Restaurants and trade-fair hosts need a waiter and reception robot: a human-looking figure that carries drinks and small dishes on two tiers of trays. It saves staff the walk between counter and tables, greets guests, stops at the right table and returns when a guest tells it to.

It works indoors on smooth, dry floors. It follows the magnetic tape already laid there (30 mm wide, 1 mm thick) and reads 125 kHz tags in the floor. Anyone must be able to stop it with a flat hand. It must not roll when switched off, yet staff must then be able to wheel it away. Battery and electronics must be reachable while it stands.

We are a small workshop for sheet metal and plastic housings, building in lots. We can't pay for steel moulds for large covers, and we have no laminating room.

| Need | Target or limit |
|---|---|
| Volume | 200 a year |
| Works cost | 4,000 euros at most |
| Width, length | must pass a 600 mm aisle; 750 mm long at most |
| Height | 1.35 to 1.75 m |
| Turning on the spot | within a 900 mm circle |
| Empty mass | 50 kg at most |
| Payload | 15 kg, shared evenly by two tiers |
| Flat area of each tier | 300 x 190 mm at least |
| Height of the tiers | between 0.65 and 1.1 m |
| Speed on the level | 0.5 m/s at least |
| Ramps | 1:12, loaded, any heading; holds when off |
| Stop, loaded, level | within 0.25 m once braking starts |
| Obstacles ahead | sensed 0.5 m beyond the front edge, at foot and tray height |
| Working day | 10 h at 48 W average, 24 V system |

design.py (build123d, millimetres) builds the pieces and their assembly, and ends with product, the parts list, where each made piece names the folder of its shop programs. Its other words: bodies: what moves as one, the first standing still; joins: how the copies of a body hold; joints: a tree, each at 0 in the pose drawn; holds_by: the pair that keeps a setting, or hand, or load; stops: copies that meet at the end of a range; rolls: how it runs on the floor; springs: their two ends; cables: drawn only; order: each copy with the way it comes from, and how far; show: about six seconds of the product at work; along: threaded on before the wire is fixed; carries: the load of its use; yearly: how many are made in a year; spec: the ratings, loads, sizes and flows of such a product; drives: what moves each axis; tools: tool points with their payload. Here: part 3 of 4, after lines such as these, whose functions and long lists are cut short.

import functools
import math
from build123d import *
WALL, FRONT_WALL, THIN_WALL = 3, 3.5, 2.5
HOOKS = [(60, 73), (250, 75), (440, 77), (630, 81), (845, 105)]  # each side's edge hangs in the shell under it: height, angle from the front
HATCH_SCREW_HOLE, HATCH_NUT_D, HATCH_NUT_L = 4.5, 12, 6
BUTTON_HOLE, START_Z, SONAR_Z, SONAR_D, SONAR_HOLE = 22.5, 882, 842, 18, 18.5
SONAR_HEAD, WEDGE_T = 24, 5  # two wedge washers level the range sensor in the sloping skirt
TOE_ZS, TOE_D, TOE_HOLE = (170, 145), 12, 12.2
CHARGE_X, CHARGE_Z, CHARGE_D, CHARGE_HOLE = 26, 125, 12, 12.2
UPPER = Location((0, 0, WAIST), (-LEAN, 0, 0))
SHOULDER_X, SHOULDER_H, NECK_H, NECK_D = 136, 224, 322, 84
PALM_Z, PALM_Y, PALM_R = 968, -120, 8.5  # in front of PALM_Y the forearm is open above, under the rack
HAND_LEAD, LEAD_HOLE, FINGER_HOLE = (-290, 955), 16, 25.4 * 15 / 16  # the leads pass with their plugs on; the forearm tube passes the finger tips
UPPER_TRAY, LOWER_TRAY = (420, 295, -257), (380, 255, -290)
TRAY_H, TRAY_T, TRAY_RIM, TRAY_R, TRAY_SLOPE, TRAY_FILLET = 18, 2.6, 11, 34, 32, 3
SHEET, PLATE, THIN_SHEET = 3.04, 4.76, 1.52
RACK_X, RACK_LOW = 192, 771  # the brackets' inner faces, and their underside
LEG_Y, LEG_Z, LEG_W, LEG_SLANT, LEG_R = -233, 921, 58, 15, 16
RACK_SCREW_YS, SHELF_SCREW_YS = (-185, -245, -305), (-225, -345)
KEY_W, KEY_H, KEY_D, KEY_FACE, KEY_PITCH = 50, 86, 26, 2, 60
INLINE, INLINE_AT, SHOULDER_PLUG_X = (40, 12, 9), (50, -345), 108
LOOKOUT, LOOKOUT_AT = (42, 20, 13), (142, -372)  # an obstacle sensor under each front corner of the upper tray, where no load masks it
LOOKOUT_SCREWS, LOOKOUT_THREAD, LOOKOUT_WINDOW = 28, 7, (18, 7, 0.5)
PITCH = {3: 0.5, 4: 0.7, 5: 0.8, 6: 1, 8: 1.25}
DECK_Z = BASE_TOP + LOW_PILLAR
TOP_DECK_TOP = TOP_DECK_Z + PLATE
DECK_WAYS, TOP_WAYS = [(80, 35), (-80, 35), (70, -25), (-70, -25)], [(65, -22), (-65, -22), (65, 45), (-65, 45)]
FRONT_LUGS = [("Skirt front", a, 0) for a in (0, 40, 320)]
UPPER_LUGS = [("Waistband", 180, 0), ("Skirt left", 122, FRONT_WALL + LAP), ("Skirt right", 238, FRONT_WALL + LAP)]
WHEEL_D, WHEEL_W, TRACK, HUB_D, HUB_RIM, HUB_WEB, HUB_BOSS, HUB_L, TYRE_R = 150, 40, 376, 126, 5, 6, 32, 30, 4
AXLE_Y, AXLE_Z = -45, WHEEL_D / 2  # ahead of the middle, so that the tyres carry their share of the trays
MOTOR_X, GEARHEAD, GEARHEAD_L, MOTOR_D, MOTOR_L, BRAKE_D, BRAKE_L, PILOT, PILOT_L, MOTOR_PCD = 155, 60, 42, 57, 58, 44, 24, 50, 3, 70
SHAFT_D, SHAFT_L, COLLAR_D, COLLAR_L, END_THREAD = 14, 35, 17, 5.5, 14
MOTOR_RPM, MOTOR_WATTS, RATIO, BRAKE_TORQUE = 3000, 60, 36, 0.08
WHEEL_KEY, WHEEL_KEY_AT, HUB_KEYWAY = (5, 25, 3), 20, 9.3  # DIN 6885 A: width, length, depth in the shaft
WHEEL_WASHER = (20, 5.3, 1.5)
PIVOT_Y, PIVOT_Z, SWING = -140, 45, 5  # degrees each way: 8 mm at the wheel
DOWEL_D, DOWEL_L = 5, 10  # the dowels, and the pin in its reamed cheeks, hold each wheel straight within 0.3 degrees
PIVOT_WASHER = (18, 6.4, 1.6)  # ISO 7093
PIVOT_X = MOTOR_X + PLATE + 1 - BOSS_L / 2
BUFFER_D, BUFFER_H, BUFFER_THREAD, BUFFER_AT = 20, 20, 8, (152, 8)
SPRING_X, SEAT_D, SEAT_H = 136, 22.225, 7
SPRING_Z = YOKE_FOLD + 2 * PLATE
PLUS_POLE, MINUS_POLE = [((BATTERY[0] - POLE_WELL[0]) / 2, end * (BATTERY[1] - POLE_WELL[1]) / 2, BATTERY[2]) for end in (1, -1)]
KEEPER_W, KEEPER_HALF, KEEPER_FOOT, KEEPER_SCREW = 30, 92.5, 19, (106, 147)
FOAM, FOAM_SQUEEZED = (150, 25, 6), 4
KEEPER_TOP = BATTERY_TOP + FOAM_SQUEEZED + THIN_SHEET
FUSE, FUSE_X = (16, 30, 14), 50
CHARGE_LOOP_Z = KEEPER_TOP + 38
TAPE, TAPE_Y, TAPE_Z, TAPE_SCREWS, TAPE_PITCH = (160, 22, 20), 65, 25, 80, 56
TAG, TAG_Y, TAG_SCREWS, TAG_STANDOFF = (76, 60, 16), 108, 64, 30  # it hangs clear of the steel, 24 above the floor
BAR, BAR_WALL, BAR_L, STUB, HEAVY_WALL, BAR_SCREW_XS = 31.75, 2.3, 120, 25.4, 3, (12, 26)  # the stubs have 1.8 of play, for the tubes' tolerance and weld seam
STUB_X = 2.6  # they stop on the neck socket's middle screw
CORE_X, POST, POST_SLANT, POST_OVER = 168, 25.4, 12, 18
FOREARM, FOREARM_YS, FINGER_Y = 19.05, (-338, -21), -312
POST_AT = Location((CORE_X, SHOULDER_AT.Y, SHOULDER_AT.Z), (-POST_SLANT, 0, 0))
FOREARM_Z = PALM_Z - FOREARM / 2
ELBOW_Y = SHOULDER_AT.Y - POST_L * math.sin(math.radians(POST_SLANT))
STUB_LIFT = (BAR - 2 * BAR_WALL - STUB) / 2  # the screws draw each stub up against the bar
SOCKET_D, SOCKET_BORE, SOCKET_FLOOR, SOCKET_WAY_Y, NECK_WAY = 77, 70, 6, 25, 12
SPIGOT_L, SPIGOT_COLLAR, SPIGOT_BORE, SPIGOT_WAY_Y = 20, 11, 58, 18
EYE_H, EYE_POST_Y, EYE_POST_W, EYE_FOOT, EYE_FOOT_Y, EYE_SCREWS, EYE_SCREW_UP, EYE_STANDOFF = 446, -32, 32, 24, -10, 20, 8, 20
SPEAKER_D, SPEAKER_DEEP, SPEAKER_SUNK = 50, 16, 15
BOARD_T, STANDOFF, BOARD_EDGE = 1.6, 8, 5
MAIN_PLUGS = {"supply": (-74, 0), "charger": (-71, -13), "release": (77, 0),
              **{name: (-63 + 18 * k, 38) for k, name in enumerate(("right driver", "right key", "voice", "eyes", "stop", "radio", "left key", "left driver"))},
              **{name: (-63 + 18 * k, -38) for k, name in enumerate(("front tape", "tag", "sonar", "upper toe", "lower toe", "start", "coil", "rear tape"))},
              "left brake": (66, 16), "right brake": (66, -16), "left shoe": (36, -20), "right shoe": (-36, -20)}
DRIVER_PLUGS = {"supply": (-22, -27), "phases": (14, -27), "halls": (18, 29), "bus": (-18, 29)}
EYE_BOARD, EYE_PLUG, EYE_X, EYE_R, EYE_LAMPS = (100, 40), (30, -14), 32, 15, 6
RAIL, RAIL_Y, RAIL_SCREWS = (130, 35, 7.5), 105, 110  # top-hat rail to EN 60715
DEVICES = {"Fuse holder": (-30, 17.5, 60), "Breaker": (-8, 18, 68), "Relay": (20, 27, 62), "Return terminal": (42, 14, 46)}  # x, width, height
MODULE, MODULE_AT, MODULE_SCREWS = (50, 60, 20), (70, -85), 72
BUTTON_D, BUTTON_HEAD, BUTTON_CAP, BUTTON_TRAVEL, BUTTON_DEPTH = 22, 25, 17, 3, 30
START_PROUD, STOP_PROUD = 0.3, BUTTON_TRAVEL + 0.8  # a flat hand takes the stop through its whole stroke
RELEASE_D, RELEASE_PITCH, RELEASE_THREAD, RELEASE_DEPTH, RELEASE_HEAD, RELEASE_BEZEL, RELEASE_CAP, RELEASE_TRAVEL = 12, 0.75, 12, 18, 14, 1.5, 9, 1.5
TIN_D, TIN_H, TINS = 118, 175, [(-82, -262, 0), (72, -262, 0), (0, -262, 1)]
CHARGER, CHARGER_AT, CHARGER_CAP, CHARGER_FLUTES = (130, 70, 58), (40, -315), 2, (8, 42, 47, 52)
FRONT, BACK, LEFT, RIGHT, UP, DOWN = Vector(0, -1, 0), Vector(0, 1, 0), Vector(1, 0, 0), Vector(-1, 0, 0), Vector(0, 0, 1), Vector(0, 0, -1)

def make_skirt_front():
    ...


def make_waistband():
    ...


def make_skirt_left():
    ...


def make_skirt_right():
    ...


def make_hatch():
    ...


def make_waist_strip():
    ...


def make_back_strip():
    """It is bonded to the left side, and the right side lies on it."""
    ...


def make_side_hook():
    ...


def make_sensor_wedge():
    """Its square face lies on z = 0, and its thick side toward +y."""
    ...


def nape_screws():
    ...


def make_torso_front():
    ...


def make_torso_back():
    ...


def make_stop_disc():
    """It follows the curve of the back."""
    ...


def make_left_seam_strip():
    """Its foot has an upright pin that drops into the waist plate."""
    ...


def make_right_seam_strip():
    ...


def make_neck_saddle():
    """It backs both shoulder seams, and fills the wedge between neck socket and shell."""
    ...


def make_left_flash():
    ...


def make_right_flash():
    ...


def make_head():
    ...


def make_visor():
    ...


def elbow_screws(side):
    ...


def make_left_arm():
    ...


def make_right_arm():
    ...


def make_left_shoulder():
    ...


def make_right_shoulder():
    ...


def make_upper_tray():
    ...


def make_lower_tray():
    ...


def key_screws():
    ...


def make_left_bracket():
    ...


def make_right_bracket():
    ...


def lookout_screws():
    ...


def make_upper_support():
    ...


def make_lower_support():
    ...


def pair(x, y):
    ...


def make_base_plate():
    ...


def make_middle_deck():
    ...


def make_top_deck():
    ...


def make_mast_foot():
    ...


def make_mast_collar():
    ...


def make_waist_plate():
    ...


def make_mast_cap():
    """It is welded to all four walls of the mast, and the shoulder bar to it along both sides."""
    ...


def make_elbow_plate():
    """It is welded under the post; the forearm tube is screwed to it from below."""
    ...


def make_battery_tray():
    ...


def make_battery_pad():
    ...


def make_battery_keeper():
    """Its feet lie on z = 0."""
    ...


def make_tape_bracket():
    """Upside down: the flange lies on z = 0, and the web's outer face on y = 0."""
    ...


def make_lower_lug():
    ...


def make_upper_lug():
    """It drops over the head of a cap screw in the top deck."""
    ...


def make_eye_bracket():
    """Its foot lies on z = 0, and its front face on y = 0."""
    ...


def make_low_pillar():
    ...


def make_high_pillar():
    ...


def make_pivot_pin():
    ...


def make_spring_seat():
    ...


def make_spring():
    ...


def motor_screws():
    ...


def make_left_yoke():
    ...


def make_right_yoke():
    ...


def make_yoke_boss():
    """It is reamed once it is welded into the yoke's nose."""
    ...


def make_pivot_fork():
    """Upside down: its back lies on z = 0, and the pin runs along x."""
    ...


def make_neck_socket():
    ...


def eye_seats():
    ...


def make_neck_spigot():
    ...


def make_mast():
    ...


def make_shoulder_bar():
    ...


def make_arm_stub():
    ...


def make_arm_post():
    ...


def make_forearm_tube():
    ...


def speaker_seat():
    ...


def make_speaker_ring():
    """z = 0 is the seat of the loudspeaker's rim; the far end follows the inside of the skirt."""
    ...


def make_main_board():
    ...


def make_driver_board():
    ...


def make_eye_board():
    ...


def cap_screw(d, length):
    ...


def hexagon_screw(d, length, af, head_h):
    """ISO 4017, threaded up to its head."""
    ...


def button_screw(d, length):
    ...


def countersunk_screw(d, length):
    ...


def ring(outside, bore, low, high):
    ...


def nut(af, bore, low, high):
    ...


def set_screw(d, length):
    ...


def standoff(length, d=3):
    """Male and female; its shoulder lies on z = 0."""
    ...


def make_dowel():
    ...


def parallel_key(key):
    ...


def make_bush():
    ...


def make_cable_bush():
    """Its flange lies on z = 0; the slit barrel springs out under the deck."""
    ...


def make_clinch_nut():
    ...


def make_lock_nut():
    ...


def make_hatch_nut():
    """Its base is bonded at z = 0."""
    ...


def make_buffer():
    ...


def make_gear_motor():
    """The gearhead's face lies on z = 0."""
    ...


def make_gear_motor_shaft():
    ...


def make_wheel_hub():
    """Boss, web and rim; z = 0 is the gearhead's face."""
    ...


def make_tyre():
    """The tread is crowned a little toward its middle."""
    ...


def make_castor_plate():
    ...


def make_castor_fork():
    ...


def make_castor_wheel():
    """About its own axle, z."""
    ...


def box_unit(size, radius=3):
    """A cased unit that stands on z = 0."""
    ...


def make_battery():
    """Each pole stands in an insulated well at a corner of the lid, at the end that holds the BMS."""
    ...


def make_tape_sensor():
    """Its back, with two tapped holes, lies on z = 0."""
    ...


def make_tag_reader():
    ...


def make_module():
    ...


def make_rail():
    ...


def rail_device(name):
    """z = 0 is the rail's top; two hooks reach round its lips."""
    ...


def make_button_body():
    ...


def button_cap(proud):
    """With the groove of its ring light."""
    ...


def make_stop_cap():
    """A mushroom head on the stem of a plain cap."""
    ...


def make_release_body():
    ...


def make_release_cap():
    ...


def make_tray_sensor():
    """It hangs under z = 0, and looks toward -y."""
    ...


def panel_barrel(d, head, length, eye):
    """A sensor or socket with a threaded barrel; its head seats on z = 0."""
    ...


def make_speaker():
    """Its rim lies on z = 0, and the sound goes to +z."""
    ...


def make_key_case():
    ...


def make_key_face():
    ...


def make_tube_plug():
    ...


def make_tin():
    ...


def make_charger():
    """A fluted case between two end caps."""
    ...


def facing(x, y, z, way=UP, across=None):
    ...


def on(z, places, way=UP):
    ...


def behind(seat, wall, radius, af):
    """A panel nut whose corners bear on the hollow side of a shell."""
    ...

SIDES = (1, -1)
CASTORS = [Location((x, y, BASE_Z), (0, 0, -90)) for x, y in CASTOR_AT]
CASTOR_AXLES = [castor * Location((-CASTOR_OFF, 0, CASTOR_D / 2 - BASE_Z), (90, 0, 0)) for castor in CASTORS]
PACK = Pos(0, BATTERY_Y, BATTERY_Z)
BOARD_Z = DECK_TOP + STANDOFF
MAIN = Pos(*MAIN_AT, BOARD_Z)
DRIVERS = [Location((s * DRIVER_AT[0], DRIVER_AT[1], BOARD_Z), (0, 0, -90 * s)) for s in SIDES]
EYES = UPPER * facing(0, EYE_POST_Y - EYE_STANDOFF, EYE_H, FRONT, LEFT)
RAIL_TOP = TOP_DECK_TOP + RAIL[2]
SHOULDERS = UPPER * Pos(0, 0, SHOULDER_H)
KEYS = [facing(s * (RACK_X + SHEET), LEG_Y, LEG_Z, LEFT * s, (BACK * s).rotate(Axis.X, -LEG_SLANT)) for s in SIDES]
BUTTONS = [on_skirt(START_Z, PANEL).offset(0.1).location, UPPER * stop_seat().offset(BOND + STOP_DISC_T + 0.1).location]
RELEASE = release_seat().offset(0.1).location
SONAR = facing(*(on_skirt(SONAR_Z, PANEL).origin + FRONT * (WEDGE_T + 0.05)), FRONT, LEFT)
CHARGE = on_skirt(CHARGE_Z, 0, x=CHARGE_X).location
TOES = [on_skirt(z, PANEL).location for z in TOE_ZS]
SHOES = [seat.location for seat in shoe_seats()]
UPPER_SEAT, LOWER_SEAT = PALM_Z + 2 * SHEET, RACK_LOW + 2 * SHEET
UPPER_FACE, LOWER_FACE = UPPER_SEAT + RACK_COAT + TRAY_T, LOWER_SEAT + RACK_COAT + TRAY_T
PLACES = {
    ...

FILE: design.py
    "Toe sensor": TOES,
    "Toe sensor nut": [behind(toe, FRONT_WALL, 247, 17) for toe in TOES],
    "Shoe sensor": SHOES,
    "Shoe sensor nut": [behind(shoe, FRONT_WALL, 247, 17) for shoe in SHOES],
    "Charging socket": [CHARGE],
    "Charging socket nut": [behind(CHARGE, WALL, 251, 15)],
    "Speaker ring": [speaker_seat().location],
    "Loudspeaker": [speaker_seat().location],
    **dict.fromkeys(("Torso front", "Torso back", "Left seam strip", "Right seam strip", "Neck saddle", "Left flash", "Right flash", "Neck socket", "Neck spigot", "Head", "Visor"), [UPPER]),
    "Nape screw": [UPPER * seat.offset(0.2).location for seat in nape_screws()],
    "Eye bracket": [UPPER * Pos(0, EYE_POST_Y, NECK_H + SPIGOT_COLLAR)],
    "Eye bracket screw": [UPPER * place for place in on(NECK_H + SPIGOT_COLLAR + SHEET, pair(EYE_SCREWS / 2, EYE_FOOT_Y))],
    "Eye standoff": [UPPER * seat.location for seat in eye_seats()],
    "Eye board": [EYES],
    "Arm stub": [SHOULDERS * facing(s * STUB_X, 0, STUB_LIFT, LEFT * s, BACK * s) for s in SIDES],
    "Arm post": [POST_AT, Pos(-2 * CORE_X, 0, 0) * POST_AT],
    "Elbow plate": on(PALM_Z, pair(CORE_X, ELBOW_Y)),
    "Elbow screw": on(PALM_Z - FOREARM, elbow_screws(1) + elbow_screws(-1), DOWN),
    "Forearm tube": [facing(s * CORE_X, FOREARM_YS[1], FOREARM_Z, FRONT, LEFT) for s in SIDES],
    "Tube plug": [facing(s * CORE_X, FOREARM_YS[0], FOREARM_Z, FRONT, LEFT) for s in SIDES],
    "Socket screw": [SHOULDERS * Pos(0, 0, BAR / 2 + SOCKET_FLOOR)],
    "Shoulder screw": [SHOULDERS * Pos(s * x, 0, BAR / 2 + SOCKET_FLOOR) for s in SIDES for x in BAR_SCREW_XS],

    "Upper support": [Pos(0, UPPER_TRAY[2], PALM_Z + SHEET)],
    "Lower support": [Pos(0, LOWER_TRAY[2], RACK_LOW + SHEET)],
    "Rack screw": on(UPPER_SEAT, [(s * CORE_X, y) for s in SIDES for y in RACK_SCREW_YS]),
    "Shelf screw": on(LOWER_SEAT, [(s * CORE_X, y) for s in SIDES for y in SHELF_SCREW_YS]),
    "Tray sensor": on(UPPER_SEAT - SHEET, pair(*LOOKOUT_AT)),
    "Tray sensor screw": on(UPPER_SEAT, lookout_screws()),
    "Key case": KEYS,
    "Key face": [key * Pos(0, 0, KEY_D - KEY_FACE) for key in KEYS],
    "Key screw": [facing(s * RACK_X, y, z, RIGHT * s) for s in SIDES for y, z in key_screws()],
    "Inline plug": on(PALM_Z + SHEET, pair(*INLINE_AT), DOWN) + [SHOULDERS * place for place in on(STUB_LIFT - STUB / 2, pair(SHOULDER_PLUG_X, 0), DOWN)],
    "Upper tray": [Pos(0, UPPER_TRAY[2], UPPER_FACE - TRAY_T + TRAY_H)],
    "Lower tray": [Pos(0, LOWER_TRAY[2], LOWER_FACE - TRAY_T + TRAY_H)],
    "Tin": [Pos(x, y, UPPER_FACE + tier * TIN_H) for x, y, tier in TINS],
    "Charger": [Pos(*CHARGER_AT, LOWER_FACE)],
}


def copies(name, piece):
    return [place * piece for place in PLACES[name]]


if __name__ == "__main__":
    assembly = Compound(children=[
        *copies("Base plate", make_base_plate()),  # Base plate
        *copies("Castor plate", make_castor_plate()),  # Castor plate
        *copies("Castor fork", make_castor_fork()),  # Castor fork
        *copies("Castor wheel", make_castor_wheel()),  # Castor wheel
        *copies("Castor screw", button_screw(6, 8)),  # Castor screw
        *copies("Tape bracket", make_tape_bracket()),  # Tape bracket
        *copies("Tape sensor", make_tape_sensor()),  # Tape sensor
        *copies("Tape sensor screw", button_screw(4, 8)),  # Tape sensor screw
        *copies("Tape bracket screw", button_screw(4, 6)),  # Tape bracket screw
        *copies("Tag standoff", standoff(TAG_STANDOFF, 4)),  # Tag standoff
        *copies("Tag reader", make_tag_reader()),  # Tag reader
        *copies("Tag reader screw", button_screw(4, 10)),  # Tag reader screw
        *copies("Low pillar", make_low_pillar()),  # Low pillar
        *copies("Pillar screw", cap_screw(8, 20)),  # Pillar screw
        *copies("Battery tray", make_battery_tray()),  # Battery tray
        *copies("Tray screw", button_screw(5, 8)),  # Tray screw
        *copies("Battery pad", make_battery_pad()),  # Battery pad
        *copies("Battery", make_battery()),  # Battery
        *copies("Battery keeper", make_battery_keeper()),  # Battery keeper
        *copies("Keeper foam", box_unit(FOAM, 1)),  # Keeper foam
        *copies("Keeper screw", button_screw(5, 8)),  # Keeper screw
        *copies("Link fuse", box_unit(FUSE)),  # Link fuse
        *copies("Charging fuse", box_unit(FUSE)),  # Charging fuse
        *copies("Charging plug", box_unit(INLINE, 2)),  # Charging plug
        *copies("Left yoke", make_left_yoke()),  # Left yoke
        *copies("Right yoke", make_right_yoke()),  # Right yoke
        *copies("Yoke boss", make_yoke_boss()),  # Yoke boss
        *copies("Pivot bush", make_bush()),  # Pivot bush
        *copies("Pivot pin", make_pivot_pin()),  # Pivot pin
        *copies("Pivot fork", make_pivot_fork()),  # Pivot fork
        *copies("Pivot washer", ring(*PIVOT_WASHER[:2], 0, PIVOT_WASHER[2])),  # Pivot washer
        *copies("Pivot screw", button_screw(6, 12)),  # Pivot screw
        *copies("Fork dowel", make_dowel()),  # Fork dowel
        *copies("Fork screw", button_screw(6, 12)),  # Fork screw
        *copies("Gear motor", make_gear_motor()),  # Gear motor
        *copies("Gear motor shaft", make_gear_motor_shaft()),  # Gear motor shaft
        *copies("Motor screw", button_screw(5, 12)),  # Motor screw
        *copies("Wheel key", parallel_key(WHEEL_KEY)),  # Wheel key
        *copies("Wheel hub", make_wheel_hub()),  # Wheel hub
        *copies("Tyre", make_tyre()),  # Tyre
        *copies("Wheel washer", ring(*WHEEL_WASHER[:2], 0, WHEEL_WASHER[2])),  # Wheel washer
        *copies("Wheel screw", button_screw(5, 12)),  # Wheel screw
        *copies("Spring seat", make_spring_seat()),  # Spring seat
        *copies("Seat screw", button_screw(6, 12)),  # Seat screw
        *copies("Suspension spring", make_spring()),  # Suspension spring
        *copies("Middle deck", make_middle_deck()),  # Middle deck
        *copies("Buffer", make_buffer()),  # Buffer
        *copies("Buffer screw", button_screw(6, 12)),  # Buffer screw
        *copies("Stud", set_screw(8, 35)),  # Stud
        *copies("High pillar", make_high_pillar()),  # High pillar
        *copies("Standoff", standoff(STANDOFF)),  # Standoff
        *copies("Main board", make_main_board()),  # Main board
        *copies("Driver board", make_driver_board()),  # Driver board
        *copies("Board screw", button_screw(3, 6)),  # Board screw
        *copies("Mast foot", make_mast_foot()),  # Mast foot
        *copies("Mast", make_mast()),  # Mast
        *copies("Mast collar", make_mast_collar()),  # Mast collar
        *copies("Waist plate", make_waist_plate()),  # Waist plate
        *copies("Mast cap", make_mast_cap()),  # Mast cap
        *copies("Shoulder bar", make_shoulder_bar()),  # Shoulder bar
        *copies("Mast screw", cap_screw(8, 25)),  # Mast screw
        *copies("Mast nut", make_lock_nut()),  # Mast nut
        *copies("Top deck", make_top_deck()),  # Top deck
        *copies("Cable bush", make_cable_bush()),  # Cable bush
        *copies("Collar screw", button_screw(6, 12)),  # Collar screw
        *copies("Mounting rail", make_rail()),  # Mounting rail
        *copies("Rail screw", button_screw(4, 6)),  # Rail screw
        *copies("Fuse holder", rail_device("Fuse holder")),  # Fuse holder
        *copies("Breaker", rail_device("Breaker")),  # Breaker
        *copies("Relay", rail_device("Relay")),  # Relay
        *copies("Return terminal", rail_device("Return terminal")),  # Return terminal
        *copies("Radio module", make_module()),  # Radio module
        *copies("Voice module", make_module()),  # Voice module
        *copies("Module screw", button_screw(3, 8)),  # Module screw
        *copies("Skirt front", make_skirt_front()),  # Skirt front
        *copies("Waistband", make_waistband()),  # Waistband
        *copies("Skirt left", make_skirt_left()),  # Skirt left
        *copies("Skirt right", make_skirt_right()),  # Skirt right
        *copies("Waist strip", make_waist_strip()),  # Waist strip
        *copies("Back strip", make_back_strip()),  # Back strip
        *copies("Side hook", make_side_hook()),  # Side hook
        *copies("Side screw", button_screw(4, 8)),  # Side screw
        *copies("Hatch", make_hatch()),  # Hatch
        *copies("Left arm", make_left_arm()),  # Left arm
        *copies("Right arm", make_right_arm()),  # Right arm
        *copies("Left shoulder", make_left_shoulder()),  # Left shoulder
        *copies("Right shoulder", make_right_shoulder()),  # Right shoulder
        *copies("Left bracket", make_left_bracket()),  # Left bracket
        *copies("Right bracket", make_right_bracket()),  # Right bracket
        *copies("Hatch screw", button_screw(4, 12)),  # Hatch screw
        *copies("Hatch nut", make_hatch_nut()),  # Hatch nut
        *copies("Lower lug", make_lower_lug()),  # Lower lug
        *copies("Lug nut", make_clinch_nut()),  # Lug nut
        *copies("Skirt screw", button_screw(6, 16)),  # Skirt screw
        *copies("Upper lug", make_upper_lug()),  # Upper lug
        *copies("Lug pin", cap_screw(4, 6)),  # Lug pin
        *copies("Button body", make_button_body()),  # Button body
        *copies("Button cap", button_cap(START_PROUD)),  # Button cap
        *copies("Button nut", nut(BUTTON_HEAD, BUTTON_D, -3, 0)),  # Button nut
        *copies("Stop body", make_button_body()),  # Stop body
        *copies("Stop cap", make_stop_cap()),  # Stop cap
        *copies("Stop disc", make_stop_disc()),  # Stop disc
        *copies("Stop nut", nut(BUTTON_HEAD, BUTTON_D, -3, 0)),  # Stop nut
        *copies("Release body", make_release_body()),  # Release body
        *copies("Release cap", make_release_cap()),  # Release cap
        *copies("Release nut", nut(RELEASE_HEAD, RELEASE_D, -3, 0)),  # Release nut
        *copies("Range sensor", panel_barrel(SONAR_D, SONAR_HEAD, 40, 15)),  # Range sensor
        *copies("Sensor wedge", make_sensor_wedge()),  # Sensor wedge
        *copies("Range sensor nut", nut(24, SONAR_D, -4, 0)),  # Range sensor nut
        *copies("Toe sensor", panel_barrel(TOE_D, 16, 28, 9)),  # Toe sensor
        *copies("Toe sensor nut", nut(17, TOE_D, -4, 0)),  # Toe sensor nut
        *copies("Shoe sensor", panel_barrel(TOE_D, 16, 28, 9)),  # Shoe sensor
        *copies("Shoe sensor nut", nut(17, TOE_D, -4, 0)),  # Shoe sensor nut
        *copies("Charging socket", panel_barrel(CHARGE_D, 15, 16, 9.6)),  # Charging socket
        *copies("Charging socket nut", nut(15, CHARGE_D, -2.5, 0)),  # Charging socket nut
        *copies("Speaker ring", make_speaker_ring()),  # Speaker ring
        *copies("Loudspeaker", make_speaker()),  # Loudspeaker
        *copies("Torso front", make_torso_front()),  # Torso front
        *copies("Torso back", make_torso_back()),  # Torso back
        *copies("Left seam strip", make_left_seam_strip()),  # Left seam strip
        *copies("Right seam strip", make_right_seam_strip()),  # Right seam strip
        *copies("Neck saddle", make_neck_saddle()),  # Neck saddle
        *copies("Left flash", make_left_flash()),  # Left flash
        *copies("Right flash", make_right_flash()),  # Right flash
        *copies("Neck socket", make_neck_socket()),  # Neck socket
        *copies("Neck spigot", make_neck_spigot()),  # Neck spigot
        *copies("Head", make_head()),  # Head
        *copies("Visor", make_visor()),  # Visor
        *copies("Nape screw", button_screw(3, 12)),  # Nape screw
        *copies("Eye bracket", make_eye_bracket()),  # Eye bracket
        *copies("Eye bracket screw", button_screw(3, 8)),  # Eye bracket screw
        *copies("Eye standoff", standoff(EYE_STANDOFF)),  # Eye standoff
        *copies("Eye board", make_eye_board()),  # Eye board
        *copies("Arm stub", make_arm_stub()),  # Arm stub
        *copies("Arm post", make_arm_post()),  # Arm post
        *copies("Elbow plate", make_elbow_plate()),  # Elbow plate
        *copies("Elbow screw", cap_screw(6, 25)),  # Elbow screw
        *copies("Forearm tube", make_forearm_tube()),  # Forearm tube
        *copies("Tube plug", make_tube_plug()),  # Tube plug
        *copies("Socket screw", cap_screw(5, 45)),  # Socket screw
        *copies("Shoulder screw", hexagon_screw(6, 35, 10, 4)),  # Shoulder screw
        *copies("Upper support", make_upper_support()),  # Upper support
        *copies("Lower support", make_lower_support()),  # Lower support
        *copies("Rack screw", countersunk_screw(4, 25)),  # Rack screw
        *copies("Shelf screw", countersunk_screw(3, 6)),  # Shelf screw
        *copies("Tray sensor", make_tray_sensor()),  # Tray sensor
        *copies("Tray sensor screw", countersunk_screw(3, 8)),  # Tray sensor screw
        *copies("Key case", make_key_case()),  # Key case
        *copies("Key face", make_key_face()),  # Key face
        *copies("Key screw", button_screw(3, 8)),  # Key screw
        *copies("Inline plug", box_unit(INLINE, 2)),  # Inline plug
        *copies("Upper tray", make_upper_tray()),  # Upper tray
        *copies("Lower tray", make_lower_tray()),  # Lower tray
        *copies("Tin", make_tin()),  # Tin
        *copies("Charger", make_charger()),  # Charger
    ])


# ================================================================ the product
def every(name, *numbers):
    return [f"{name}-{k}" for k in numbers or range(1, len(PLACES[name]) + 1)]


def made(name, material, finish):
    return {name: {"folder": name.lower().replace(" ", "_"), "material": material, "finish": finish}}


def unit(bought, material, finish, grams, *threads, **more):
    return {"bought": bought, "material": material, "finish": finish, "grams": grams, **({"threads": list(threads)} if threads else {}), **more}


def thread(d, start, end, male=False, pitch=None):
    return {"male": male, "d": d, "pitch": pitch or PITCH[d], "from": list(start), "to": list(end)}


def panel_unit(name, bought, finish, grams, d, length, nut_h, nut_grams):
    return {name: unit(bought, "nickel brass", finish, grams, thread(d, (0, 0, 0), (0, 0, -length), True, 1)),
            name + " nut": unit(bought, "nickel brass", "nickel", nut_grams, thread(d, (0, 0, 0), (0, 0, -nut_h), pitch=1))}


def put(names, way, travel):
    return {"put": names, "from": list(way), "travel": travel}


def axis_of(place):
    return Plane(place).z_dir


def screwed_in(name, *numbers, travel=25):
    """Steps that bring these copies in along their own axes; those that come the same way share a step."""
    steps = {}
    for copy in every(name, *numbers):
        steps.setdefault(tuple(round(v, 4) for v in axis_of(PLACES[name][int(copy.rpartition("-")[2]) - 1])), []).append(copy)
    return [put(names, way, travel) for way, names in steps.items()]


def from_behind(name, k=1):
    return put(every(name, k), -axis_of(PLACES[name][k - 1]), 45)


def drive_steps(k):
    """A drive unit is built aside; k is 1 on the left and 2 on the right."""
    out, both = LEFT * SIDES[k - 1], (2 * k - 1, 2 * k)
    return [
        {"group": f"yoke {k}", "steps": [{"put": every(("Left yoke", "Right yoke")[k - 1])}, put(every("Yoke boss", k), -out, 20)]},
        {"group": f"fork {k}", "steps": [{"put": [f"@yoke {k}"]}, *screwed_in("Pivot bush", *both), put(every("Pivot fork", k), UP, 45), put(every("Pivot pin", k), out, 60),
                                         *screwed_in("Pivot washer", *both), *screwed_in("Pivot screw", *both)]},
        {"group": f"drive {k}", "steps": [
            {"put": [f"@fork {k}"]}, *screwed_in("Spring seat", k), *screwed_in("Seat screw", k),
            put(every("Gear motor", k) + every("Gear motor shaft", k), -out, 45), *screwed_in("Motor screw", *range(4 * k - 3, 4 * k + 1)),
            put(every("Wheel key", k), UP, 10), put(every("Wheel hub", k) + every("Tyre", k), out, 45), put(every("Wheel washer", k), out, 20), *screwed_in("Wheel screw", k)]},
    ]


def arm_steps(k):
    side, up_post = ("Left", "Right")[k - 1], axis_of(POST_AT)
    return [
        {"group": f"core {k}", "steps": [{"put": every("Arm post", k)}, put(every("Elbow plate", k), DOWN, 20), put(every("Arm stub", k), RIGHT * SIDES[k - 1], 20)]},
        {"group": f"arm {k}", "steps": [{"put": every(f"{side} arm")}, put([f"@core {k}"], up_post, 230), put(every("Forearm tube", k), FRONT, 330), *screwed_in("Elbow screw", 2 * k - 1, 2 * k, travel=50),
                                        put(every("Tube plug", k), FRONT, 20), put(every(f"{side} shoulder"), up_post, 110), *screwed_in("Inline plug", k + 2)]},
    ]


def lug_steps(shell):
    """The lugs are bonded to their shell while it sits on a chassis that serves as the jig."""
    return [put([name], BACK.rotate(Axis.Z, angle), 40) for name, (owner, angle, _) in zip(["@" + lug if lug in every("Lower lug") else lug for lug in BONDED_LUGS], FRONT_LUGS + UPPER_LUGS) if owner == shell]


def hook_steps(k):
    return [from_behind("Side hook", n) for n in range(len(HOOKS) * (k - 1) + 1, len(HOOKS) * k + 1)]


def lead(d, *corners, moving=None, finish="black rubber"):
    """A cable along these corners, with bends of four diameters' radius; its last point may lie on a moving body."""
    points = [Vector(c) for c in corners]
    through = [(points[0], points[1] - points[0])]
    for a, b, c in zip(points, points[1:], points[2:]):
        reach = min(4 * d * math.tan(math.radians((b - a).get_angle(c - b)) / 2) + d, 0.49 * (b - a).length, 0.49 * (c - b).length)
        through += [(b - (b - a).normalized() * reach, b - a), (b + (c - b).normalized() * reach, c - b)]
    through.append((points[-1], points[-1] - points[-2]))
    return {"d": d, "finish": finish, "through": [[moving if moving and k >= len(through) - 2 else "frame", [round(v, 2) for v in p], [round(v, 3) for v in way.normalized()]] for k, (p, way) in enumerate(through)]}


def spot(place, x=0, y=0, z=0):
    return (place * Pos(x, y, z)).position


def out_of(place, plug, rise):
    """Out of a plug on a board, and straight up."""
    return spot(place, *plug, BOARD_T + 1), spot(place, *plug, BOARD_T + rise)


def from_main(name, rise):
    return out_of(MAIN, MAIN_PLUGS[name], rise)


def up_through(way, dx, dy, low, high):
    return (way[0] + dx, way[1] + dy, low), (way[0] + dx, way[1] + dy, high)


def terminal(name, end, rise, dx=0):
    """Out of a rail device's front (-1) or rear (1) terminal."""
    x, y = DEVICES[name][0] + dx, RAIL_Y + end * 32
    return (x, y, RAIL_TOP + 42), (x, y, RAIL_TOP + 42 + rise)


def into(place, depth, run):
    return spot(place, z=-depth - run), spot(place, z=-depth)


def motor_leads(k):
    """Phases and Hall sensors from the driver, and the brake from the main board."""
    s, board, side = SIDES[k], DRIVERS[k], ("left", "right")[k]
    x, top, brake_x = s * (MOTOR_X - GEARHEAD_L - MOTOR_L + 16), AXLE_Z + MOTOR_D / 2 + 6, s * (MOTOR_X - GEARHEAD_L - MOTOR_L - BRAKE_L / 2)
    return [*(lead(d, *out_of(board, DRIVER_PLUGS[plug], rise), *up_through(DECK_WAYS[k], dx, dy, BOARD_Z + rise, low), (x, AXLE_Y + y, low), (x, AXLE_Y + y, top), moving=f"{side} drive")
              for d, plug, rise, dx, dy, low, y in ((5, "phases", 50, -4 * s, -3, 152, -5), (4, "halls", 66, 0, 5, 140, 5))),
            lead(3, *from_main(f"{side} brake", 35), *up_through(DECK_WAYS[k + 2], -4 * s, 0, BOARD_Z + 35, 160), (brake_x, AXLE_Y, 140), (brake_x, AXLE_Y, AXLE_Z + BRAKE_D / 2), moving=f"{side} drive")]


def from_pole(pole, rise):
    """Out of a pole of the battery, and straight up."""
    return spot(PACK, *pole), spot(PACK, *pole) + UP * rise


def from_fuse(side, end, run):
    """Out of the front (-1) or rear (1) end of a fuse holder on the keeper."""
    return [(side * FUSE_X, KEEPER_SCREW[1] + end * (FUSE[1] / 2 + more), KEEPER_TOP + FUSE[2] / 2) for more in (0, run)]


def from_charging_plug(end, run):
    return [(0, KEEPER_SCREW[1] + end * (INLINE[0] / 2 + more), KEEPER_TOP + INLINE[2] / 2) for more in (0, run)]


def charging_leads():
    """From the socket to its plug, in a loop over the battery that lets the left side stand beside the robot; on to the main board, and back through the fuse."""
    (x, y), loop = MAIN_PLUGS["charger"], [(*at, CHARGE_LOOP_Z) for at in ((-40, 210), (-40, 95), (65, 95), (65, 190), (CHARGE_X, 228))]
    return [lead(5, *from_charging_plug(1, 52), *loop, spot(CHARGE, z=-13) + UP * CHARGE_D / 2),
            lead(5, *from_charging_plug(-1, 40), (-32, 50, KEEPER_TOP), (-32, -20, 335), *out_of(MAIN, (x, y), 150)[::-1]),
            lead(2.5, *out_of(MAIN, (x - 6, y), 165), (-38, -20, 350), (-FUSE_X, 185, CHARGE_LOOP_Z + 30), *from_fuse(-1, 1, 26)[::-1], finish=RED),
            lead(2.5, *from_fuse(-1, -1, 26), (0, 106, KEEPER_TOP + 20), *from_fuse(1, -1, 26)[::-1], finish=RED)]


def key_leads(k):
    s, name = SIDES[k], ("left key", "right key")[k]
    plug_z, sensor_z, hand = PALM_Z + SHEET - INLINE[2] / 2, PALM_Z + SHEET - LOOKOUT[2] / 2, HAND_LEAD
    from_plug = lambda end, run, dy=0: [(s * (INLINE_AT[0] + end * (INLINE[0] / 2 + more)), INLINE_AT[1] + dy, plug_z) for more in (0, run)]
    shoulder = [spot(SHOULDERS, s * (SHOULDER_PLUG_X + x), 0, STUB_LIFT - STUB / 2 - INLINE[2] / 2) for x in (-INLINE[0] / 2 - 22, -INLINE[0] / 2, INLINE[0] / 2, INLINE[0] / 2 + 16)]
    in_arm = [(s * x, y, z) for x, y, z in ((148, 4, 1192), (164, -12, 1178), (164, -20, 1150), (164, -43, 1040), (157, -52, 996), (150, -66, 974), (149, -90, 956), (148, -200, 954), (143, *hand))]
    return [lead(3.5, *from_main(name, 60), *up_through(TOP_WAYS[k], 4 * s, 4, 330, 560), (s * 62, -20, 1020), (s * 66, 6, 1140), *shoulder[:2]),
            lead(3.5, *shoulder[2:], *in_arm, (s * 6, *hand), *from_plug(-1, 24)[::-1]),
            lead(3.5, *from_plug(1, 30, 2.5), (s * 108, -300, 935), (s * 130, LEG_Y, LEG_Z), (s * (RACK_X + SHEET), LEG_Y, LEG_Z)),
            lead(3, *from_plug(1, 12, -2.5), *((s * (LOOKOUT_AT[0] - LOOKOUT[0] / 2 - run), LOOKOUT_AT[1], sensor_z) for run in (12, 0)))]


WHITE, BLUE, BLACK, RED = "white paint", "#10238a paint", "black plastic", "red rubber"
GEAR_MOTOR = f"brushless gear motor 24 V {MOTOR_WATTS} W {MOTOR_RPM} rpm, 3.3 A, planetary gearbox {RATIO}:1 for 400 N across its shaft, Hall encoder, spring-applied brake {BRAKE_TORQUE} N m 3 W"
DRIVE_WHEEL = f"drive wheel {WHEEL_D} x {WHEEL_W}, rubber tread on an aluminium centre, bore {SHAFT_D} with keyway, 60 kg"
CASTOR, BUTTON = "plate castor with swivel, grey rubber wheel 50 x 20, 70 high, 40 kg", "stainless push button switch 22 mm with ring light 24 V, latching, 5 A"
STOP = "emergency stop button 22 mm to IEC 60947-5-5, red mushroom head 40 mm, latching, turned to release, positive-opening break contact 5 A"
RELEASE_BUTTON = "stainless push button switch 12 mm, momentary, flush, 2 A"
TOUCH_KEY = "infrared touch key 24 V 0.5 W, 50 x 86"
SCREWS = {"ISO7380 M6x8": ("Castor screw",), "ISO7380 M6x12": ("Collar screw", "Buffer screw", "Seat screw", "Fork screw", "Pivot screw"), "ISO7380 M6x16": ("Skirt screw",), "ISO7380 M5x8": ("Tray screw", "Keeper screw"),
          "ISO7380 M5x12": ("Motor screw", "Wheel screw"), "ISO7380 M4x6": ("Tape bracket screw", "Rail screw"), "ISO7380 M4x8": ("Tape sensor screw", "Side screw"), "ISO7380 M4x10": ("Tag reader screw",),
          "ISO7380 M4x12": ("Hatch screw",), "ISO7380 M3x6": ("Board screw",), "ISO7380 M3x8": ("Key screw", "Eye bracket screw", "Module screw"), "ISO7380 M3x12": ("Nape screw",),
          "ISO4762 M8x20": ("Pillar screw",), "ISO4762 M8x25": ("Mast screw",), "ISO4762 M6x25": ("Elbow screw",), "ISO4017 M6x35": ("Shoulder screw",),
          "ISO4762 M5x45": ("Socket screw",), "ISO4762 M4x6": ("Lug pin",), "ISO10642 M4x25": ("Rack screw",), "ISO10642 M3x6": ("Shelf screw",), "ISO7040 M8": ("Mast nut",), "CLINCH M6": ("Lug nut",),
          "ISO4026 M8x35": ("Stud",), "ISO10642 M3x8": ("Tray sensor screw",), f"ISO2338 {DOWEL_D}x{DOWEL_L}": ("Fork dowel",)}
# The screws of drives, castors, pillars, shoulders, elbows and rack are set with medium threadlocker, which is not listed as a join
MADE = [("ABS", BLUE, "Skirt front", "Waistband"), ("ABS", WHITE, "Skirt left", "Skirt right", "Hatch", "Torso front", "Torso back"), ("ABS", "white plastic", "Upper tray", "Lower tray", "Waist strip", "Back strip"),
        ("PA6", WHITE, "Head", "Left arm", "Right arm"), ("acrylic", "#0c0a0c plastic", "Visor"), ("PA12", BLUE, "Left shoulder", "Right shoulder", "Left flash", "Right flash"),
        ("PA12", "white plastic", "Speaker ring", "Side hook", "Left seam strip", "Right seam strip", "Neck saddle"), ("PA12", "black paint", "Sensor wedge"), ("PA12", "yellow paint", "Stop disc"),
        ("mild steel S235", "zinc steel", "Lower lug", "Upper lug", "Pivot fork"), ("aluminium 5052-H32", WHITE, "Left bracket", "Right bracket", "Upper support", "Lower support"),
        ("mild steel S235", "dark grey paint", "Base plate", "Left yoke", "Right yoke", "Yoke boss", "Mast", "Mast foot", "Mast collar", "Waist plate", "Mast cap", "Shoulder bar", "Arm stub", "Arm post", "Elbow plate"),
        ("mild steel S235", WHITE, "Forearm tube"),
        ("galvanised steel DX51D", "zinc steel", "Battery keeper"), ("aluminium 5052-H32", "aluminium", "Battery tray", "Middle deck", "Top deck", "Tape bracket", "Eye bracket"),
        ("aluminium 6061-T6", "aluminium", "Low pillar", "High pillar", "Spring seat", "Neck socket", "Neck spigot"), ("stainless steel 303", "stainless steel", "Pivot pin"),
        ("spring steel", "steel", "Suspension spring"), ("rubber NR", "black rubber", "Battery pad"),
        ("FR4", "green", "Main board", "Driver board", "Eye board")]
UNITS = [(k, side, LEFT * SIDES[k - 1]) for k, side in ((1, "left"), (2, "right"))]
CASTOR_NUMBERS = range(1, len(CASTORS) + 1)
BONDED_LUGS = every("Lower lug")[:len(FRONT_LUGS)] + every("Upper lug")
WHEEL_SPEED = MOTOR_RPM / RATIO * 6  # degrees a second: 0.65 m/s

product = {
    "name": "Waiter robot with two trays",
    "yearly": 200,
    "pieces": {
        **{name: piece for material, finish, *names in MADE for each in names for name, piece in made(each, material, finish).items()},
        **{name: {"bought": size} for size, names in SCREWS.items() for name in names},
        "Castor plate": unit(CASTOR, "zinc steel", "zinc steel", 86),
        "Castor fork": unit(CASTOR, "zinc steel", "zinc steel", 93),
        "Castor wheel": unit(CASTOR, "rubber", "grey", 33),
        "Gear motor": unit(GEAR_MOTOR, "aluminium and steel", "blackened steel", 1500, *(thread(5, (x, y, 0), (x, y, -10)) for x, y in motor_screws())),
        "Gear motor shaft": unit(GEAR_MOTOR, "steel C45", "steel", 90, thread(5, (0, 0, SHAFT_L), (0, 0, SHAFT_L - END_THREAD))),
        "Wheel hub": unit(DRIVE_WHEEL, "aluminium", "aluminium", 425),
        "Tyre": unit(DRIVE_WHEEL, "rubber", "black rubber", 230),
        "Wheel key": unit("parallel key DIN6885 A 5 x 5 x 25, steel C45", "steel C45", "bright steel", 4.7),
        "Wheel washer": unit("large washer 5.3 x 20 x 1.5", "zinc steel", "zinc steel", 3.4),
        "Pivot washer": unit("large washer 6.4 x 18 x 1.6", "zinc steel", "zinc steel", 2.8),
        "Pivot bush": unit("flanged plain bush 12 x 14 x 12, flange 20, plastic", "filled pa6 with solid lubricant", "dark grey plastic", 0.94),
        "Buffer": unit("rubber stop buffer 20 x 20, one tapped hole M6", "rubber", "black", 12, thread(6, (0, 0, 0), (0, 0, -BUFFER_THREAD))),
        "Cable bush": unit("snap bush for cables, for a 25 mm hole in a 5 mm panel, bore 21", "PA6", BLACK, 1.6),
        "Hatch nut": unit("bond-on nut M4 with a round base 12 mm", "zinc steel", "zinc steel", 1.9, thread(4, (0, 0, 0), (0, 0, -HATCH_NUT_L))),
        "Standoff": unit("hexagon standoff M3 x 8, male-female, brass", "brass", "brass", 1.7, thread(3, (0, 0, 0), (0, 0, -6), True), thread(3, (0, 0, STANDOFF), (0, 0, STANDOFF - 6))),
        "Eye standoff": unit("hexagon standoff M3 x 20, male-female, brass", "brass", "brass", 4.3, thread(3, (0, 0, 0), (0, 0, -6), True), thread(3, (0, 0, EYE_STANDOFF), (0, 0, EYE_STANDOFF - 6))),
        "Tag standoff": unit("hexagon standoff M4 x 30, male-female, nylon", "PA6", BLACK, 1.4, thread(4, (0, 0, 0), (0, 0, -6), True), thread(4, (0, 0, TAG_STANDOFF), (0, 0, TAG_STANDOFF - 8))),
        "Battery": unit("lithium iron phosphate (LiFePO4) battery pack 25.6 V 40 Ah, 181 x 148 x 230, with BMS 30 A (protection, balancing, thermistor)", "LiFePO4 cells in a steel case", "#20242a paint", 11500),
        "Keeper foam": unit("self-adhesive foam strip 150 x 25 x 6", "foam", "black", 3),
        "Link fuse": unit("inline holder with 20 A blade fuse, on an adhesive base", "PA6", BLACK, 12),
        "Charging fuse": unit("inline holder with 5 A blade fuse, on an adhesive base", "PA6", BLACK, 12),
        "Charging plug": unit("inline plug and socket, 3 pins, keyed, 5 A, on an adhesive base", "PA6", BLACK, 5),
        "Tape sensor": unit("magnetic tape guide sensor, 16 points, RS-485, 24 V 1.2 W", "aluminium", "black", 160, *(thread(4, (x, y, 0), (x, y, 8)) for x, y in pair(TAPE_PITCH / 2, 0))),
        "Tag reader": unit("RFID floor tag reader 125 kHz, RS-485, 24 V 1 W", "ABS", BLACK, 110),
        "Mounting rail": unit("top-hat rail 35 x 7.5 x 130, EN 60715", "zinc steel", "zinc steel", 42),
        "Fuse holder": unit("rail fuse holder with clip and 15 A fuse 10 x 38", "PA6 V0", "light grey plastic", 60),
        "Breaker": unit("rail circuit breaker with clip, main switch, 60 V DC 16 A", "PA6 V0", "white plastic", 110),
        "Relay": unit("rail power relay with clip, coil 24 V 1 W, contact 30 V DC 20 A", "PA6 V0", "dark grey plastic", 130),
        "Return terminal": unit("rail terminal block with clip, four clamps in common, 2.5 mm2, 24 A", "PA6 V0", "blue plastic", 28),
        "Radio module": unit("radio remote receiver module 433 MHz, serial, 5 V 0.3 W", "ABS", BLACK, 45),
        "Voice module": unit("voice playback module with amplifier, serial, 5 V 2 W", "ABS", BLACK, 50),
        "Loudspeaker": unit("voice loudspeaker 50 mm, 8 ohm, 2 W", "zinc steel", "black", 28),
        **{name: piece for kind, bought, cap in (("Button", BUTTON, ("stainless steel 304", "stainless steel", 4.8)), ("Stop", STOP, ("PA6", "red plastic", 15))) for name, piece in (
            (f"{kind} body", unit(bought, "stainless steel 304", "stainless steel", 28.8, thread(BUTTON_D, (0, 0, 0), (0, 0, -16), True, 1))),
            (f"{kind} cap", unit(bought, *cap)),
            (f"{kind} nut", unit(bought, "nickel brass", "nickel", 5, thread(BUTTON_D, (0, 0, 0), (0, 0, -3), pitch=1))))},
        "Release body": unit(RELEASE_BUTTON, "stainless steel 304", "stainless steel", 5, thread(RELEASE_D, (0, 0, 0), (0, 0, -RELEASE_THREAD), True, RELEASE_PITCH)),
        "Release cap": unit(RELEASE_BUTTON, "stainless steel 304", "stainless steel", 0.8),
        "Release nut": unit(RELEASE_BUTTON, "nickel brass", "nickel", 1.1, thread(RELEASE_D, (0, 0, 0), (0, 0, -3), pitch=RELEASE_PITCH)),
        "Tray sensor": unit("infrared time-of-flight obstacle sensor, 45 degrees wide, 1.2 m, 24 V 0.4 W", "ABS with brass inserts", BLACK, 14,
                            *(thread(3, (x, y, 0), (x, y, -LOOKOUT_THREAD)) for x, y in pair(LOOKOUT_SCREWS / 2, 0))),
        **panel_unit("Range sensor", "ultrasonic range sensor M18, 0.1 to 1 m, analogue output, 24 V 0.6 W", "#14261e plastic", 35, SONAR_D, 40, 4, 8),
        **panel_unit("Toe sensor", "infrared obstacle sensor M12, 0.8 m, 24 V 0.4 W", BLACK, 16, TOE_D, 28, 4, 4.5),
        **panel_unit("Shoe sensor", "infrared time-of-flight obstacle sensor M12, 8 x 8 zones over 45 degrees each way, 1.2 m, 24 V 0.4 W", BLACK, 16, TOE_D, 28, 4, 4.5),
        **panel_unit("Charging socket", "charging socket 12 mm, 3 shrouded contacts (plus, minus, inhibit), keyed, 30 V 5 A", "nickel", 7, CHARGE_D, 16, 2.5, 1.7),
        "Key case": unit(TOUCH_KEY, "zinc", "light grey paint", 95, *(thread(3, (0, s * KEY_PITCH / 2, 0), (0, s * KEY_PITCH / 2, 7)) for s in SIDES)),
        "Key face": unit(TOUCH_KEY, "acrylic", BLACK, 10),

        "Inline plug": unit("inline plug and socket, 4 pins, keyed, 3 A, on an adhesive base", "PA6", "white plastic", 5),
        "Tube plug": unit("tube plug for square tube 19", "LDPE", "white plastic", 3),
        "Tin": unit("tin of milk powder 118 x 175", "tinplate", "#e4e2ec paint", 950, prop=True),
        "Charger": unit("battery charger, unplugged, carried as a load", "aluminium", "aluminium", 700, prop=True),
    },
    "bodies": {
        "frame": every("Base plate"),
        **{f"{side} drive": [f"{side.title()} yoke-1", *(f"{name}-{k}" for name in ("Yoke boss", "Gear motor", "Spring seat", "Seat screw")), *every("Pivot bush", 2 * k - 1, 2 * k),
                             *every("Motor screw", *range(4 * k - 3, 4 * k + 1))] for k, side, _ in UNITS},
        **{f"{side} wheel": [f"{name}-{k}" for name in ("Gear motor shaft", "Wheel key", "Wheel hub", "Tyre", "Wheel washer", "Wheel screw")] for k, side, _ in UNITS},
        **{f"castor {k}": every("Castor fork", k) for k in CASTOR_NUMBERS},
        **{f"castor wheel {k}": every("Castor wheel", k) for k in CASTOR_NUMBERS},
        "start button": every("Button cap"),
        "stop button": every("Stop cap"),
        "release button": every("Release cap"),
    },
    "joins": [
        *([f"{a}-1", f"{b}-1", "glue"] for a, b in (
            ("Waistband", "Skirt front"), ("Speaker ring", "Skirt front"), ("Loudspeaker", "Speaker ring"),
            ("Torso front", "Torso back"), ("Stop disc", "Torso back"), ("Neck socket", "Torso front"), ("Neck socket", "Torso back"), ("Left flash", "Torso front"), ("Right flash", "Torso front"), ("Neck spigot", "Head"), ("Visor", "Head"),
            ("Left shoulder", "Left arm"), ("Right shoulder", "Right arm"), ("Back strip", "Skirt left"), ("Neck saddle", "Neck socket"),
            ("Battery pad", "Battery tray"), ("Keeper foam", "Battery keeper"), ("Link fuse", "Battery keeper"), ("Charging fuse", "Battery keeper"), ("Charging plug", "Battery keeper"))),
        *([f"{backing}-1", f"{half}-1", "glue"] for backing in ("Left seam strip", "Right seam strip", "Neck saddle") for half in ("Torso front", "Torso back")),
        *([backing, f"{shell}-1", "glue"] for backing in every("Waist strip") for shell in ("Skirt front", "Waistband")),
        *([hook, "Skirt left-1" if k < len(HOOKS) else "Skirt right-1", "glue"] for k, hook in enumerate(every("Side hook"))),
        *([lug, f"{shell}-1", "glue"] for lug, (shell, *_) in zip(BONDED_LUGS, FRONT_LUGS + UPPER_LUGS)),
        *([nut, lug, "press"] for nut, lug in zip(every("Lug nut"), every("Lower lug"))),
        *([f"{part}-1", "Mast-1", "weld"] for part in ("Mast foot", "Mast collar", "Waist plate", "Mast cap")), ["Shoulder bar-1", "Mast cap-1", "weld"],  # MIG fillets
        *([f"{name}-1", "Mounting rail-1", "clamp"] for name in DEVICES),
        *([f"Pivot bush-{k}", f"Yoke boss-{(k + 1) // 2}", "press"] for k in range(1, 5)),
        *([dowel, "Base plate-1", "press"] for dowel in every("Fork dowel")),
        *([nut, "Waistband-1", "glue"] for nut in every("Hatch nut")),
        *([bush, f"{deck}-1", "snap"] for bush, deck in zip(every("Cable bush"), ["Middle deck"] * len(DECK_WAYS) + ["Top deck"] * len(TOP_WAYS))),
        *([f"{a}-{k}", f"{b}-{k}", how] for k in (1, 2) for a, b, how in (
            ("Arm stub", "Arm post", "weld"), ("Elbow plate", "Arm post", "weld"), ("Tube plug", "Forearm tube", "press"))),
        *(join for k, side, _ in UNITS for join in ([f"Yoke boss-{k}", f"{side.title()} yoke-1", "weld"], [f"Forearm tube-{k}", f"{side.title()} arm-1", "glue"], [f"Arm post-{k}", f"{side.title()} shoulder-1", "glue"],
                                                    [f"Inline plug-{k}", "Upper support-1", "glue"], [f"Inline plug-{k + 2}", f"Arm stub-{k}", "glue"])),
        *([a, b, "rests"] for a, b in (("Upper tray-1", "Upper support-1"), ("Lower tray-1", "Lower support-1"), ("Tin-1", "Upper tray-1"), ("Tin-2", "Upper tray-1"), ("Tin-3", "Tin-1"), ("Tin-3", "Tin-2"),
                                       ("Charger-1", "Lower tray-1"))),
    ],
    "joints": [
        *({"name": f"{side} suspension", "type": "hinge", "on": "frame", "moves": f"{side} drive", "at": out * PIVOT_X + Vector(0, PIVOT_Y, PIVOT_Z), "axis": LEFT, "range": [-SWING, SWING], "holds_by": "load"}
          for _, side, out in UNITS),
        *({"name": f"{side} wheel", "type": "hinge", "on": f"{side} drive", "moves": f"{side} wheel", "at": out * TRACK / 2 + Vector(0, AXLE_Y, AXLE_Z), "axis": LEFT} for _, side, out in UNITS),
        *({"name": f"castor {k}", "type": "hinge", "on": "frame", "moves": f"castor {k}", "at": place.position, "axis": UP} for k, place in enumerate(CASTORS, 1)),
        *({"name": f"castor wheel {k}", "type": "hinge", "on": f"castor {k}", "moves": f"castor wheel {k}", "at": place.position, "axis": LEFT} for k, place in enumerate(CASTOR_AXLES, 1)),
        *({"name": name, "type": "slide", "on": "frame", "moves": name, "at": place.position, "axis": -axis_of(place), "range": [0, BUTTON_TRAVEL]} for name, place in zip(("start button", "stop button"), BUTTONS)),
        {"name": "release button", "type": "slide", "on": "frame", "moves": "release button", "at": RELEASE.position, "axis": -axis_of(RELEASE), "range": [0, RELEASE_TRAVEL]},
    ],
    "stops": [{"joint": f"{side} suspension", "at": at, "between": [f"{side.title()} yoke-1", f"Buffer-{buffer}"]} for k, side, _ in UNITS for at, buffer in ((SWING, k), (-SWING, k + 2))],
    "springs": [{"copy": f"Suspension spring-{k}", "from": [f"{side} drive", [out.X * SPRING_X, AXLE_Y, SPRING_Z]], "to": ["frame", [out.X * SPRING_X, AXLE_Y, DECK_Z]]} for k, side, out in UNITS],
    # 0.19 N m at the motor, 36 to 1, three quarters of it at the wheel; the driver limits the current to 5.5 A, and its ramps are 0.5 m/s2, but 1 for braking on the level
    # On a 1:12 ramp they hold 1.6 times what pulls it down; there the controller keeps to 0.4 m/s, from which it also stops within 0.18 m
    # Stopped or switched off, it is wheeled away with the release button held
    "drives": [{"joint": f"{side} wheel", "by": [f"Gear motor-{k}", f"Gear motor shaft-{k}"], "rated": 5, "peak": 8, "speed": WHEEL_SPEED, "brake": True} for k, side, _ in UNITS],
    "rolls": {"along": FRONT, "wheels": [[f"{side} wheel", f"Tyre-{k}"] for k, side, _ in UNITS] + [[f"castor wheel {k}", f"Castor wheel-{k}"] for k in CASTOR_NUMBERS]},
    # Nothing but the wheels lies lower than the hem, which leaves 14 degrees ahead of the front castors
    "tools": [{"on": "Upper tray-1", "at": [0, UPPER_TRAY[2], UPPER_FACE], "payload_kg": 7.5}, {"on": "Lower tray-1", "at": [0, LOWER_TRAY[2], LOWER_FACE], "payload_kg": 7.5}],
    "carries": [{"on": ["Upper tray-1"], "newtons": 74}, {"on": ["Lower tray-1"], "newtons": 74}],
    # Supply: one LiFePO4 battery of 25.6 V, with the link fuse 20 A at its plus pole, ahead of all else; 20 to 28.8 V.
    # The controller sends the robot home at 25 V and stops driving at 24; the battery's BMS opens only at 20, so that the brakes can still be released.
    # Rails: 24 V logic, link fuse > fuse 15 A > breaker 16 A > main board's fuse 2 A > start button, 1 A; 24 V drive, breaker > relay > both driver boards, 11 A at the peak; 5 V, converter on the main board, 1 A.
    # Each 24 V wire (red, 2.5 mm2 from the battery, 1.5 mm2 to the boards) has its return (black) through the return terminal.
    # Gear motors: each on its driver board, by a phase lead (3 x 0.75 mm2, 5.5 A at the peak) and a Hall lead. The drivers, both tape sensors and the tag reader hang on the main board's RS-485 bus.
    # The drivers bear 60 V and clamp near 50, since a robot that is pushed makes 40; a comparator cuts their bridges at 7 A.
    # Shoe sensors (a zone that meets the floor stays live, and counts only what is nearer than the floor: in the row under their middle that begins 778 mm ahead, beyond the 676 to be watched), toe sensors (0.6 m beyond the trays), tray sensors (0.6 m ahead they cover 0.78 m across, from 0.72 to 1.2 m high) and touch keys: one input each. Range sensor: an analogue input, which tells dishes from what lies beyond them.
    # An accelerometer on the main board feels slopes and knocks; a knock, or a driver's current that the slope doesn't account for, stops the robot.
    # Eye board, relay coil and each brake (0.13 A): one transistor output each.
    # Start button: it switches the logic. Stop button: its closed contact and that of a self-holding relay on the main board feed the power relay's coil and both brakes, whatever the controller does.
    # Once that relay has dropped, the start button's ring blinks, and only switching that button off and on picks it up: turning the stop's head free starts nothing.
    # Release button: while it is held it feeds both brakes from the battery, ahead of the breaker, through the charging fuse and a 0.5 A fuse; diodes keep that off the power relay's coil.
    # Voice and radio modules: 5 V and a serial line; the loudspeaker hangs on the voice module.
    # Charging socket (LiFePO4 charger, 29.2 V 3 A): 3 x 0.75 mm2 > charging plug > main board's blocking diode, which keeps its contacts dead > charging fuse 5 A > link fuse > battery.
    # The charger's plug ties the socket's third contact to minus, which drops the self-holding relay: it can't drive while it is plugged in.
    # On the main board, only sockets with the same pin-out take the same plug. The lead to each key and tray sensor has a plug in the shoulder and one under the tray.
    "cables": [
        *(lead(3.5, *start, *up_through(TOP_WAYS[3], dx, -4, 400, RAIL_TOP + 130 + 5 * dx), *terminal(device, -1, 88 + 5 * dx, end)[::-1], finish=finish)
          for start, dx, device, end, finish in ((from_fuse(1, -1, 40), -3, "Fuse holder", 0, RED), (from_pole(MINUS_POLE, 90), 3, "Return terminal", -3.5, "black rubber"))),
        lead(3.5, *from_pole(PLUS_POLE, 28), *from_fuse(1, 1, 26)[::-1], finish=RED),
        *charging_leads(),
        lead(3.5, *terminal("Fuse holder", 1, 40), (-19, RAIL_Y + 32, RAIL_TOP + 110), *terminal("Breaker", 1, 40)[::-1], finish=RED),
        lead(3.5, *terminal("Breaker", -1, 45, 4), *terminal("Relay", -1, 45, 6)[::-1], finish=RED),
        *(lead(3, *terminal(device, -1, rise, end), *up_through(TOP_WAYS[3], dx, 4, RAIL_TOP + 42 + rise, 340), *out_of(MAIN, (MAIN_PLUGS["supply"][0] + dx, MAIN_PLUGS["supply"][1]), 60)[::-1], finish=finish)
          for device, end, rise, dx, finish in (("Breaker", -4, 115, -2, RED), ("Return terminal", 3.5, 130, 2, "black rubber"))),
        *(lead(3, *terminal(device, 1, rise + 6 * s, end * s), *up_through(TOP_WAYS[2], 4 * s + dx, 2 + dx, RAIL_TOP + 42 + rise + 6 * s, 380), *([(0, 56 + dx, 350)] if s < 0 else []),
               *out_of(board, (DRIVER_PLUGS["supply"][0] + dx, DRIVER_PLUGS["supply"][1]), 90)[::-1], finish=finish)
          for s, board in zip(SIDES, DRIVERS) for device, end, rise, dx, finish in (("Relay", 7, 72, -2, RED), ("Return terminal", 3.5, 46, 2, "black rubber"))),
        lead(3.5, *from_main("coil", 90), *up_through(TOP_WAYS[2], 0, -5, 380, RAIL_TOP + 110), *terminal("Relay", -1, 68, -7)[::-1]),
        *(lead(4, *from_main(f"{side} driver", 45), (out.X * 130, -30, BOARD_Z + 85), *out_of(DRIVERS[k - 1], DRIVER_PLUGS["bus"], 80)[::-1]) for k, side, out in UNITS),
        *motor_leads(0), *motor_leads(1),
        lead(4, *from_main("front tape", 40), *up_through(DECK_WAYS[3], -3, 0, BOARD_Z + 75, 145), (-60, AXLE_Y - TAPE_Y - TAPE[1] / 2, 135), (-60, AXLE_Y - TAPE_Y - TAPE[1] / 2, TAPE_Z + TAPE[2])),
        lead(4, *from_main("rear tape", 55), *up_through(DECK_WAYS[0], 5, -2, BOARD_Z + 75, 150), *((x, AXLE_Y + TAPE_Y + TAPE[1] / 2, z) for x, z in ((108, 120), (108, 35), (TAPE[0] / 2, 35)))),
        lead(4, *from_main("tag", 55), (-45, 15, BOARD_Z + 100), *up_through(DECK_WAYS[1], -5, -2, BOARD_Z + 75, 150), (-16, 47, 125), (-16, 47, 30), (-16, TAG_Y - TAG[1] / 2, 30)),
        lead(3.5, *from_main("upper toe", 45), (-9, -202, BOARD_Z + 45), *into(TOES[0], 28, 20)),
        lead(3.5, *from_main("lower toe", 58), (14, -204, BOARD_Z + 58), (14, -200, 175), *into(TOES[1], 28, 22)),
        *(lead(3.5, *from_main(f"{side} shoe", 30), (out.X * 40, -200, BOARD_Z + 30), *into(SHOES[k - 1], 28, 20)) for k, side, out in UNITS),
        lead(3.5, *from_main("sonar", 70), *up_through(TOP_WAYS[1], 4, -4, 350, 700), *into(SONAR, 40, 30)),
        lead(3.5, *from_main("start", 70), *up_through(TOP_WAYS[0], -4, -4, 350, 740), *into(BUTTONS[0], BUTTON_DEPTH + 7, 28)),
        lead(3.5, *from_main("stop", 80), *up_through(TOP_WAYS[0], -4, 4, 360, 900), (52, -18, 1030), (42, 48, 1110), (30, 50, 1185), *into(BUTTONS[1], BUTTON_DEPTH + 7, 22)),
        lead(3, *from_main("release", 90), *up_through(TOP_WAYS[0], 0, 0, 370, 570), (88, -24, 660), (70, 10, 840), *into(RELEASE, RELEASE_DEPTH + 5, 30)),
        lead(3.5, *from_main("eyes", 80), *up_through(TOP_WAYS[1], 4, 4, 360, 900), (-52, -18, 1030), (-36, 50, 1110), spot(UPPER, 0, SOCKET_WAY_Y + 3, 180), spot(UPPER, 0, SOCKET_WAY_Y + 3, 270), spot(UPPER, 0, SPIGOT_WAY_Y, 305),
             spot(UPPER, 0, SPIGOT_WAY_Y, 355), spot(UPPER, 24, -10, 400), spot(EYES, *EYE_PLUG, -30), spot(EYES, *EYE_PLUG, -1)),
        *(lead(3.5, *from_main(name, 70), *up_through(TOP_WAYS[k], 4 * s, -4, 340, TOP_DECK_TOP + 50), (s * MODULE_AT[0], -70, TOP_DECK_TOP + 50), (s * MODULE_AT[0], -70, TOP_DECK_TOP + MODULE[2]))
          for k, (s, name) in enumerate(zip(SIDES, ("radio", "voice")))),
        lead(3, (-MODULE_AT[0], -100, TOP_DECK_TOP + MODULE[2]), (-MODULE_AT[0], -100, 600), (-35, -45, 900), *into(speaker_seat().location, SPEAKER_DEEP, 22)),
        *key_leads(0), *key_leads(1),
        # The charger's own leads: one lies beside it on the tray, and one is wound round it
        lead(3, *((CHARGER_AT[0] + x, CHARGER_AT[1] + y, LOWER_FACE + z) for x, y, z in ((-CHARGER[0] / 2, 0, 36), (-100, 0, 36), (-170, -25, 3), (-190, 5, 3), (-120, 30, 40), (-CHARGER[0] / 2, 15, 44)))),
        lead(3, *((CHARGER_AT[0] + x, CHARGER_AT[1] + side * (CHARGER[1] / 2 + 6), LOWER_FACE + z) for x, side, z in ((-26, -1, 2), (-16, -1, CHARGER[2] + 6), (0, 1, CHARGER[2] + 6), (6, 1, 2)))),
    ],
    "order": [
        *drive_steps(1), *drive_steps(2), *arm_steps(1), *arm_steps(2),
        *({"group": f"tape sensor {k}", "steps": [{"put": every("Tape bracket", k)}, *screwed_in("Tape sensor", k), *screwed_in("Tape sensor screw", 2 * k - 1, 2 * k)]} for k in (1, 2)),
        {"group": "mast", "steps": [{"put": every("Mast")}, put(every("Mast collar"), DOWN, 320), put(every("Mast foot"), DOWN, 20), put(every("Waist plate"), UP, 220), put(every("Mast cap"), UP, 20),
                                    put(every("Shoulder bar"), UP, 20)]},
        {"group": "deck", "steps": [{"put": every("Middle deck")}, put(["@mast"], UP, 20), *screwed_in("Mast screw"), *screwed_in("Mast nut"), put(every("Buffer", 1, 2), DOWN, 20), *screwed_in("Buffer screw", 1, 2),
                                    *screwed_in("Spring seat", 3, 4), *screwed_in("Seat screw", 3, 4), *screwed_in("Standoff"), *screwed_in("Cable bush", 1, 2, 3, 4)]},
        {"group": "keeper", "steps": [{"put": every("Battery keeper")}, put(every("Keeper foam"), DOWN, 20), put(every("Link fuse") + every("Charging fuse") + every("Charging plug"), UP, 20)]},
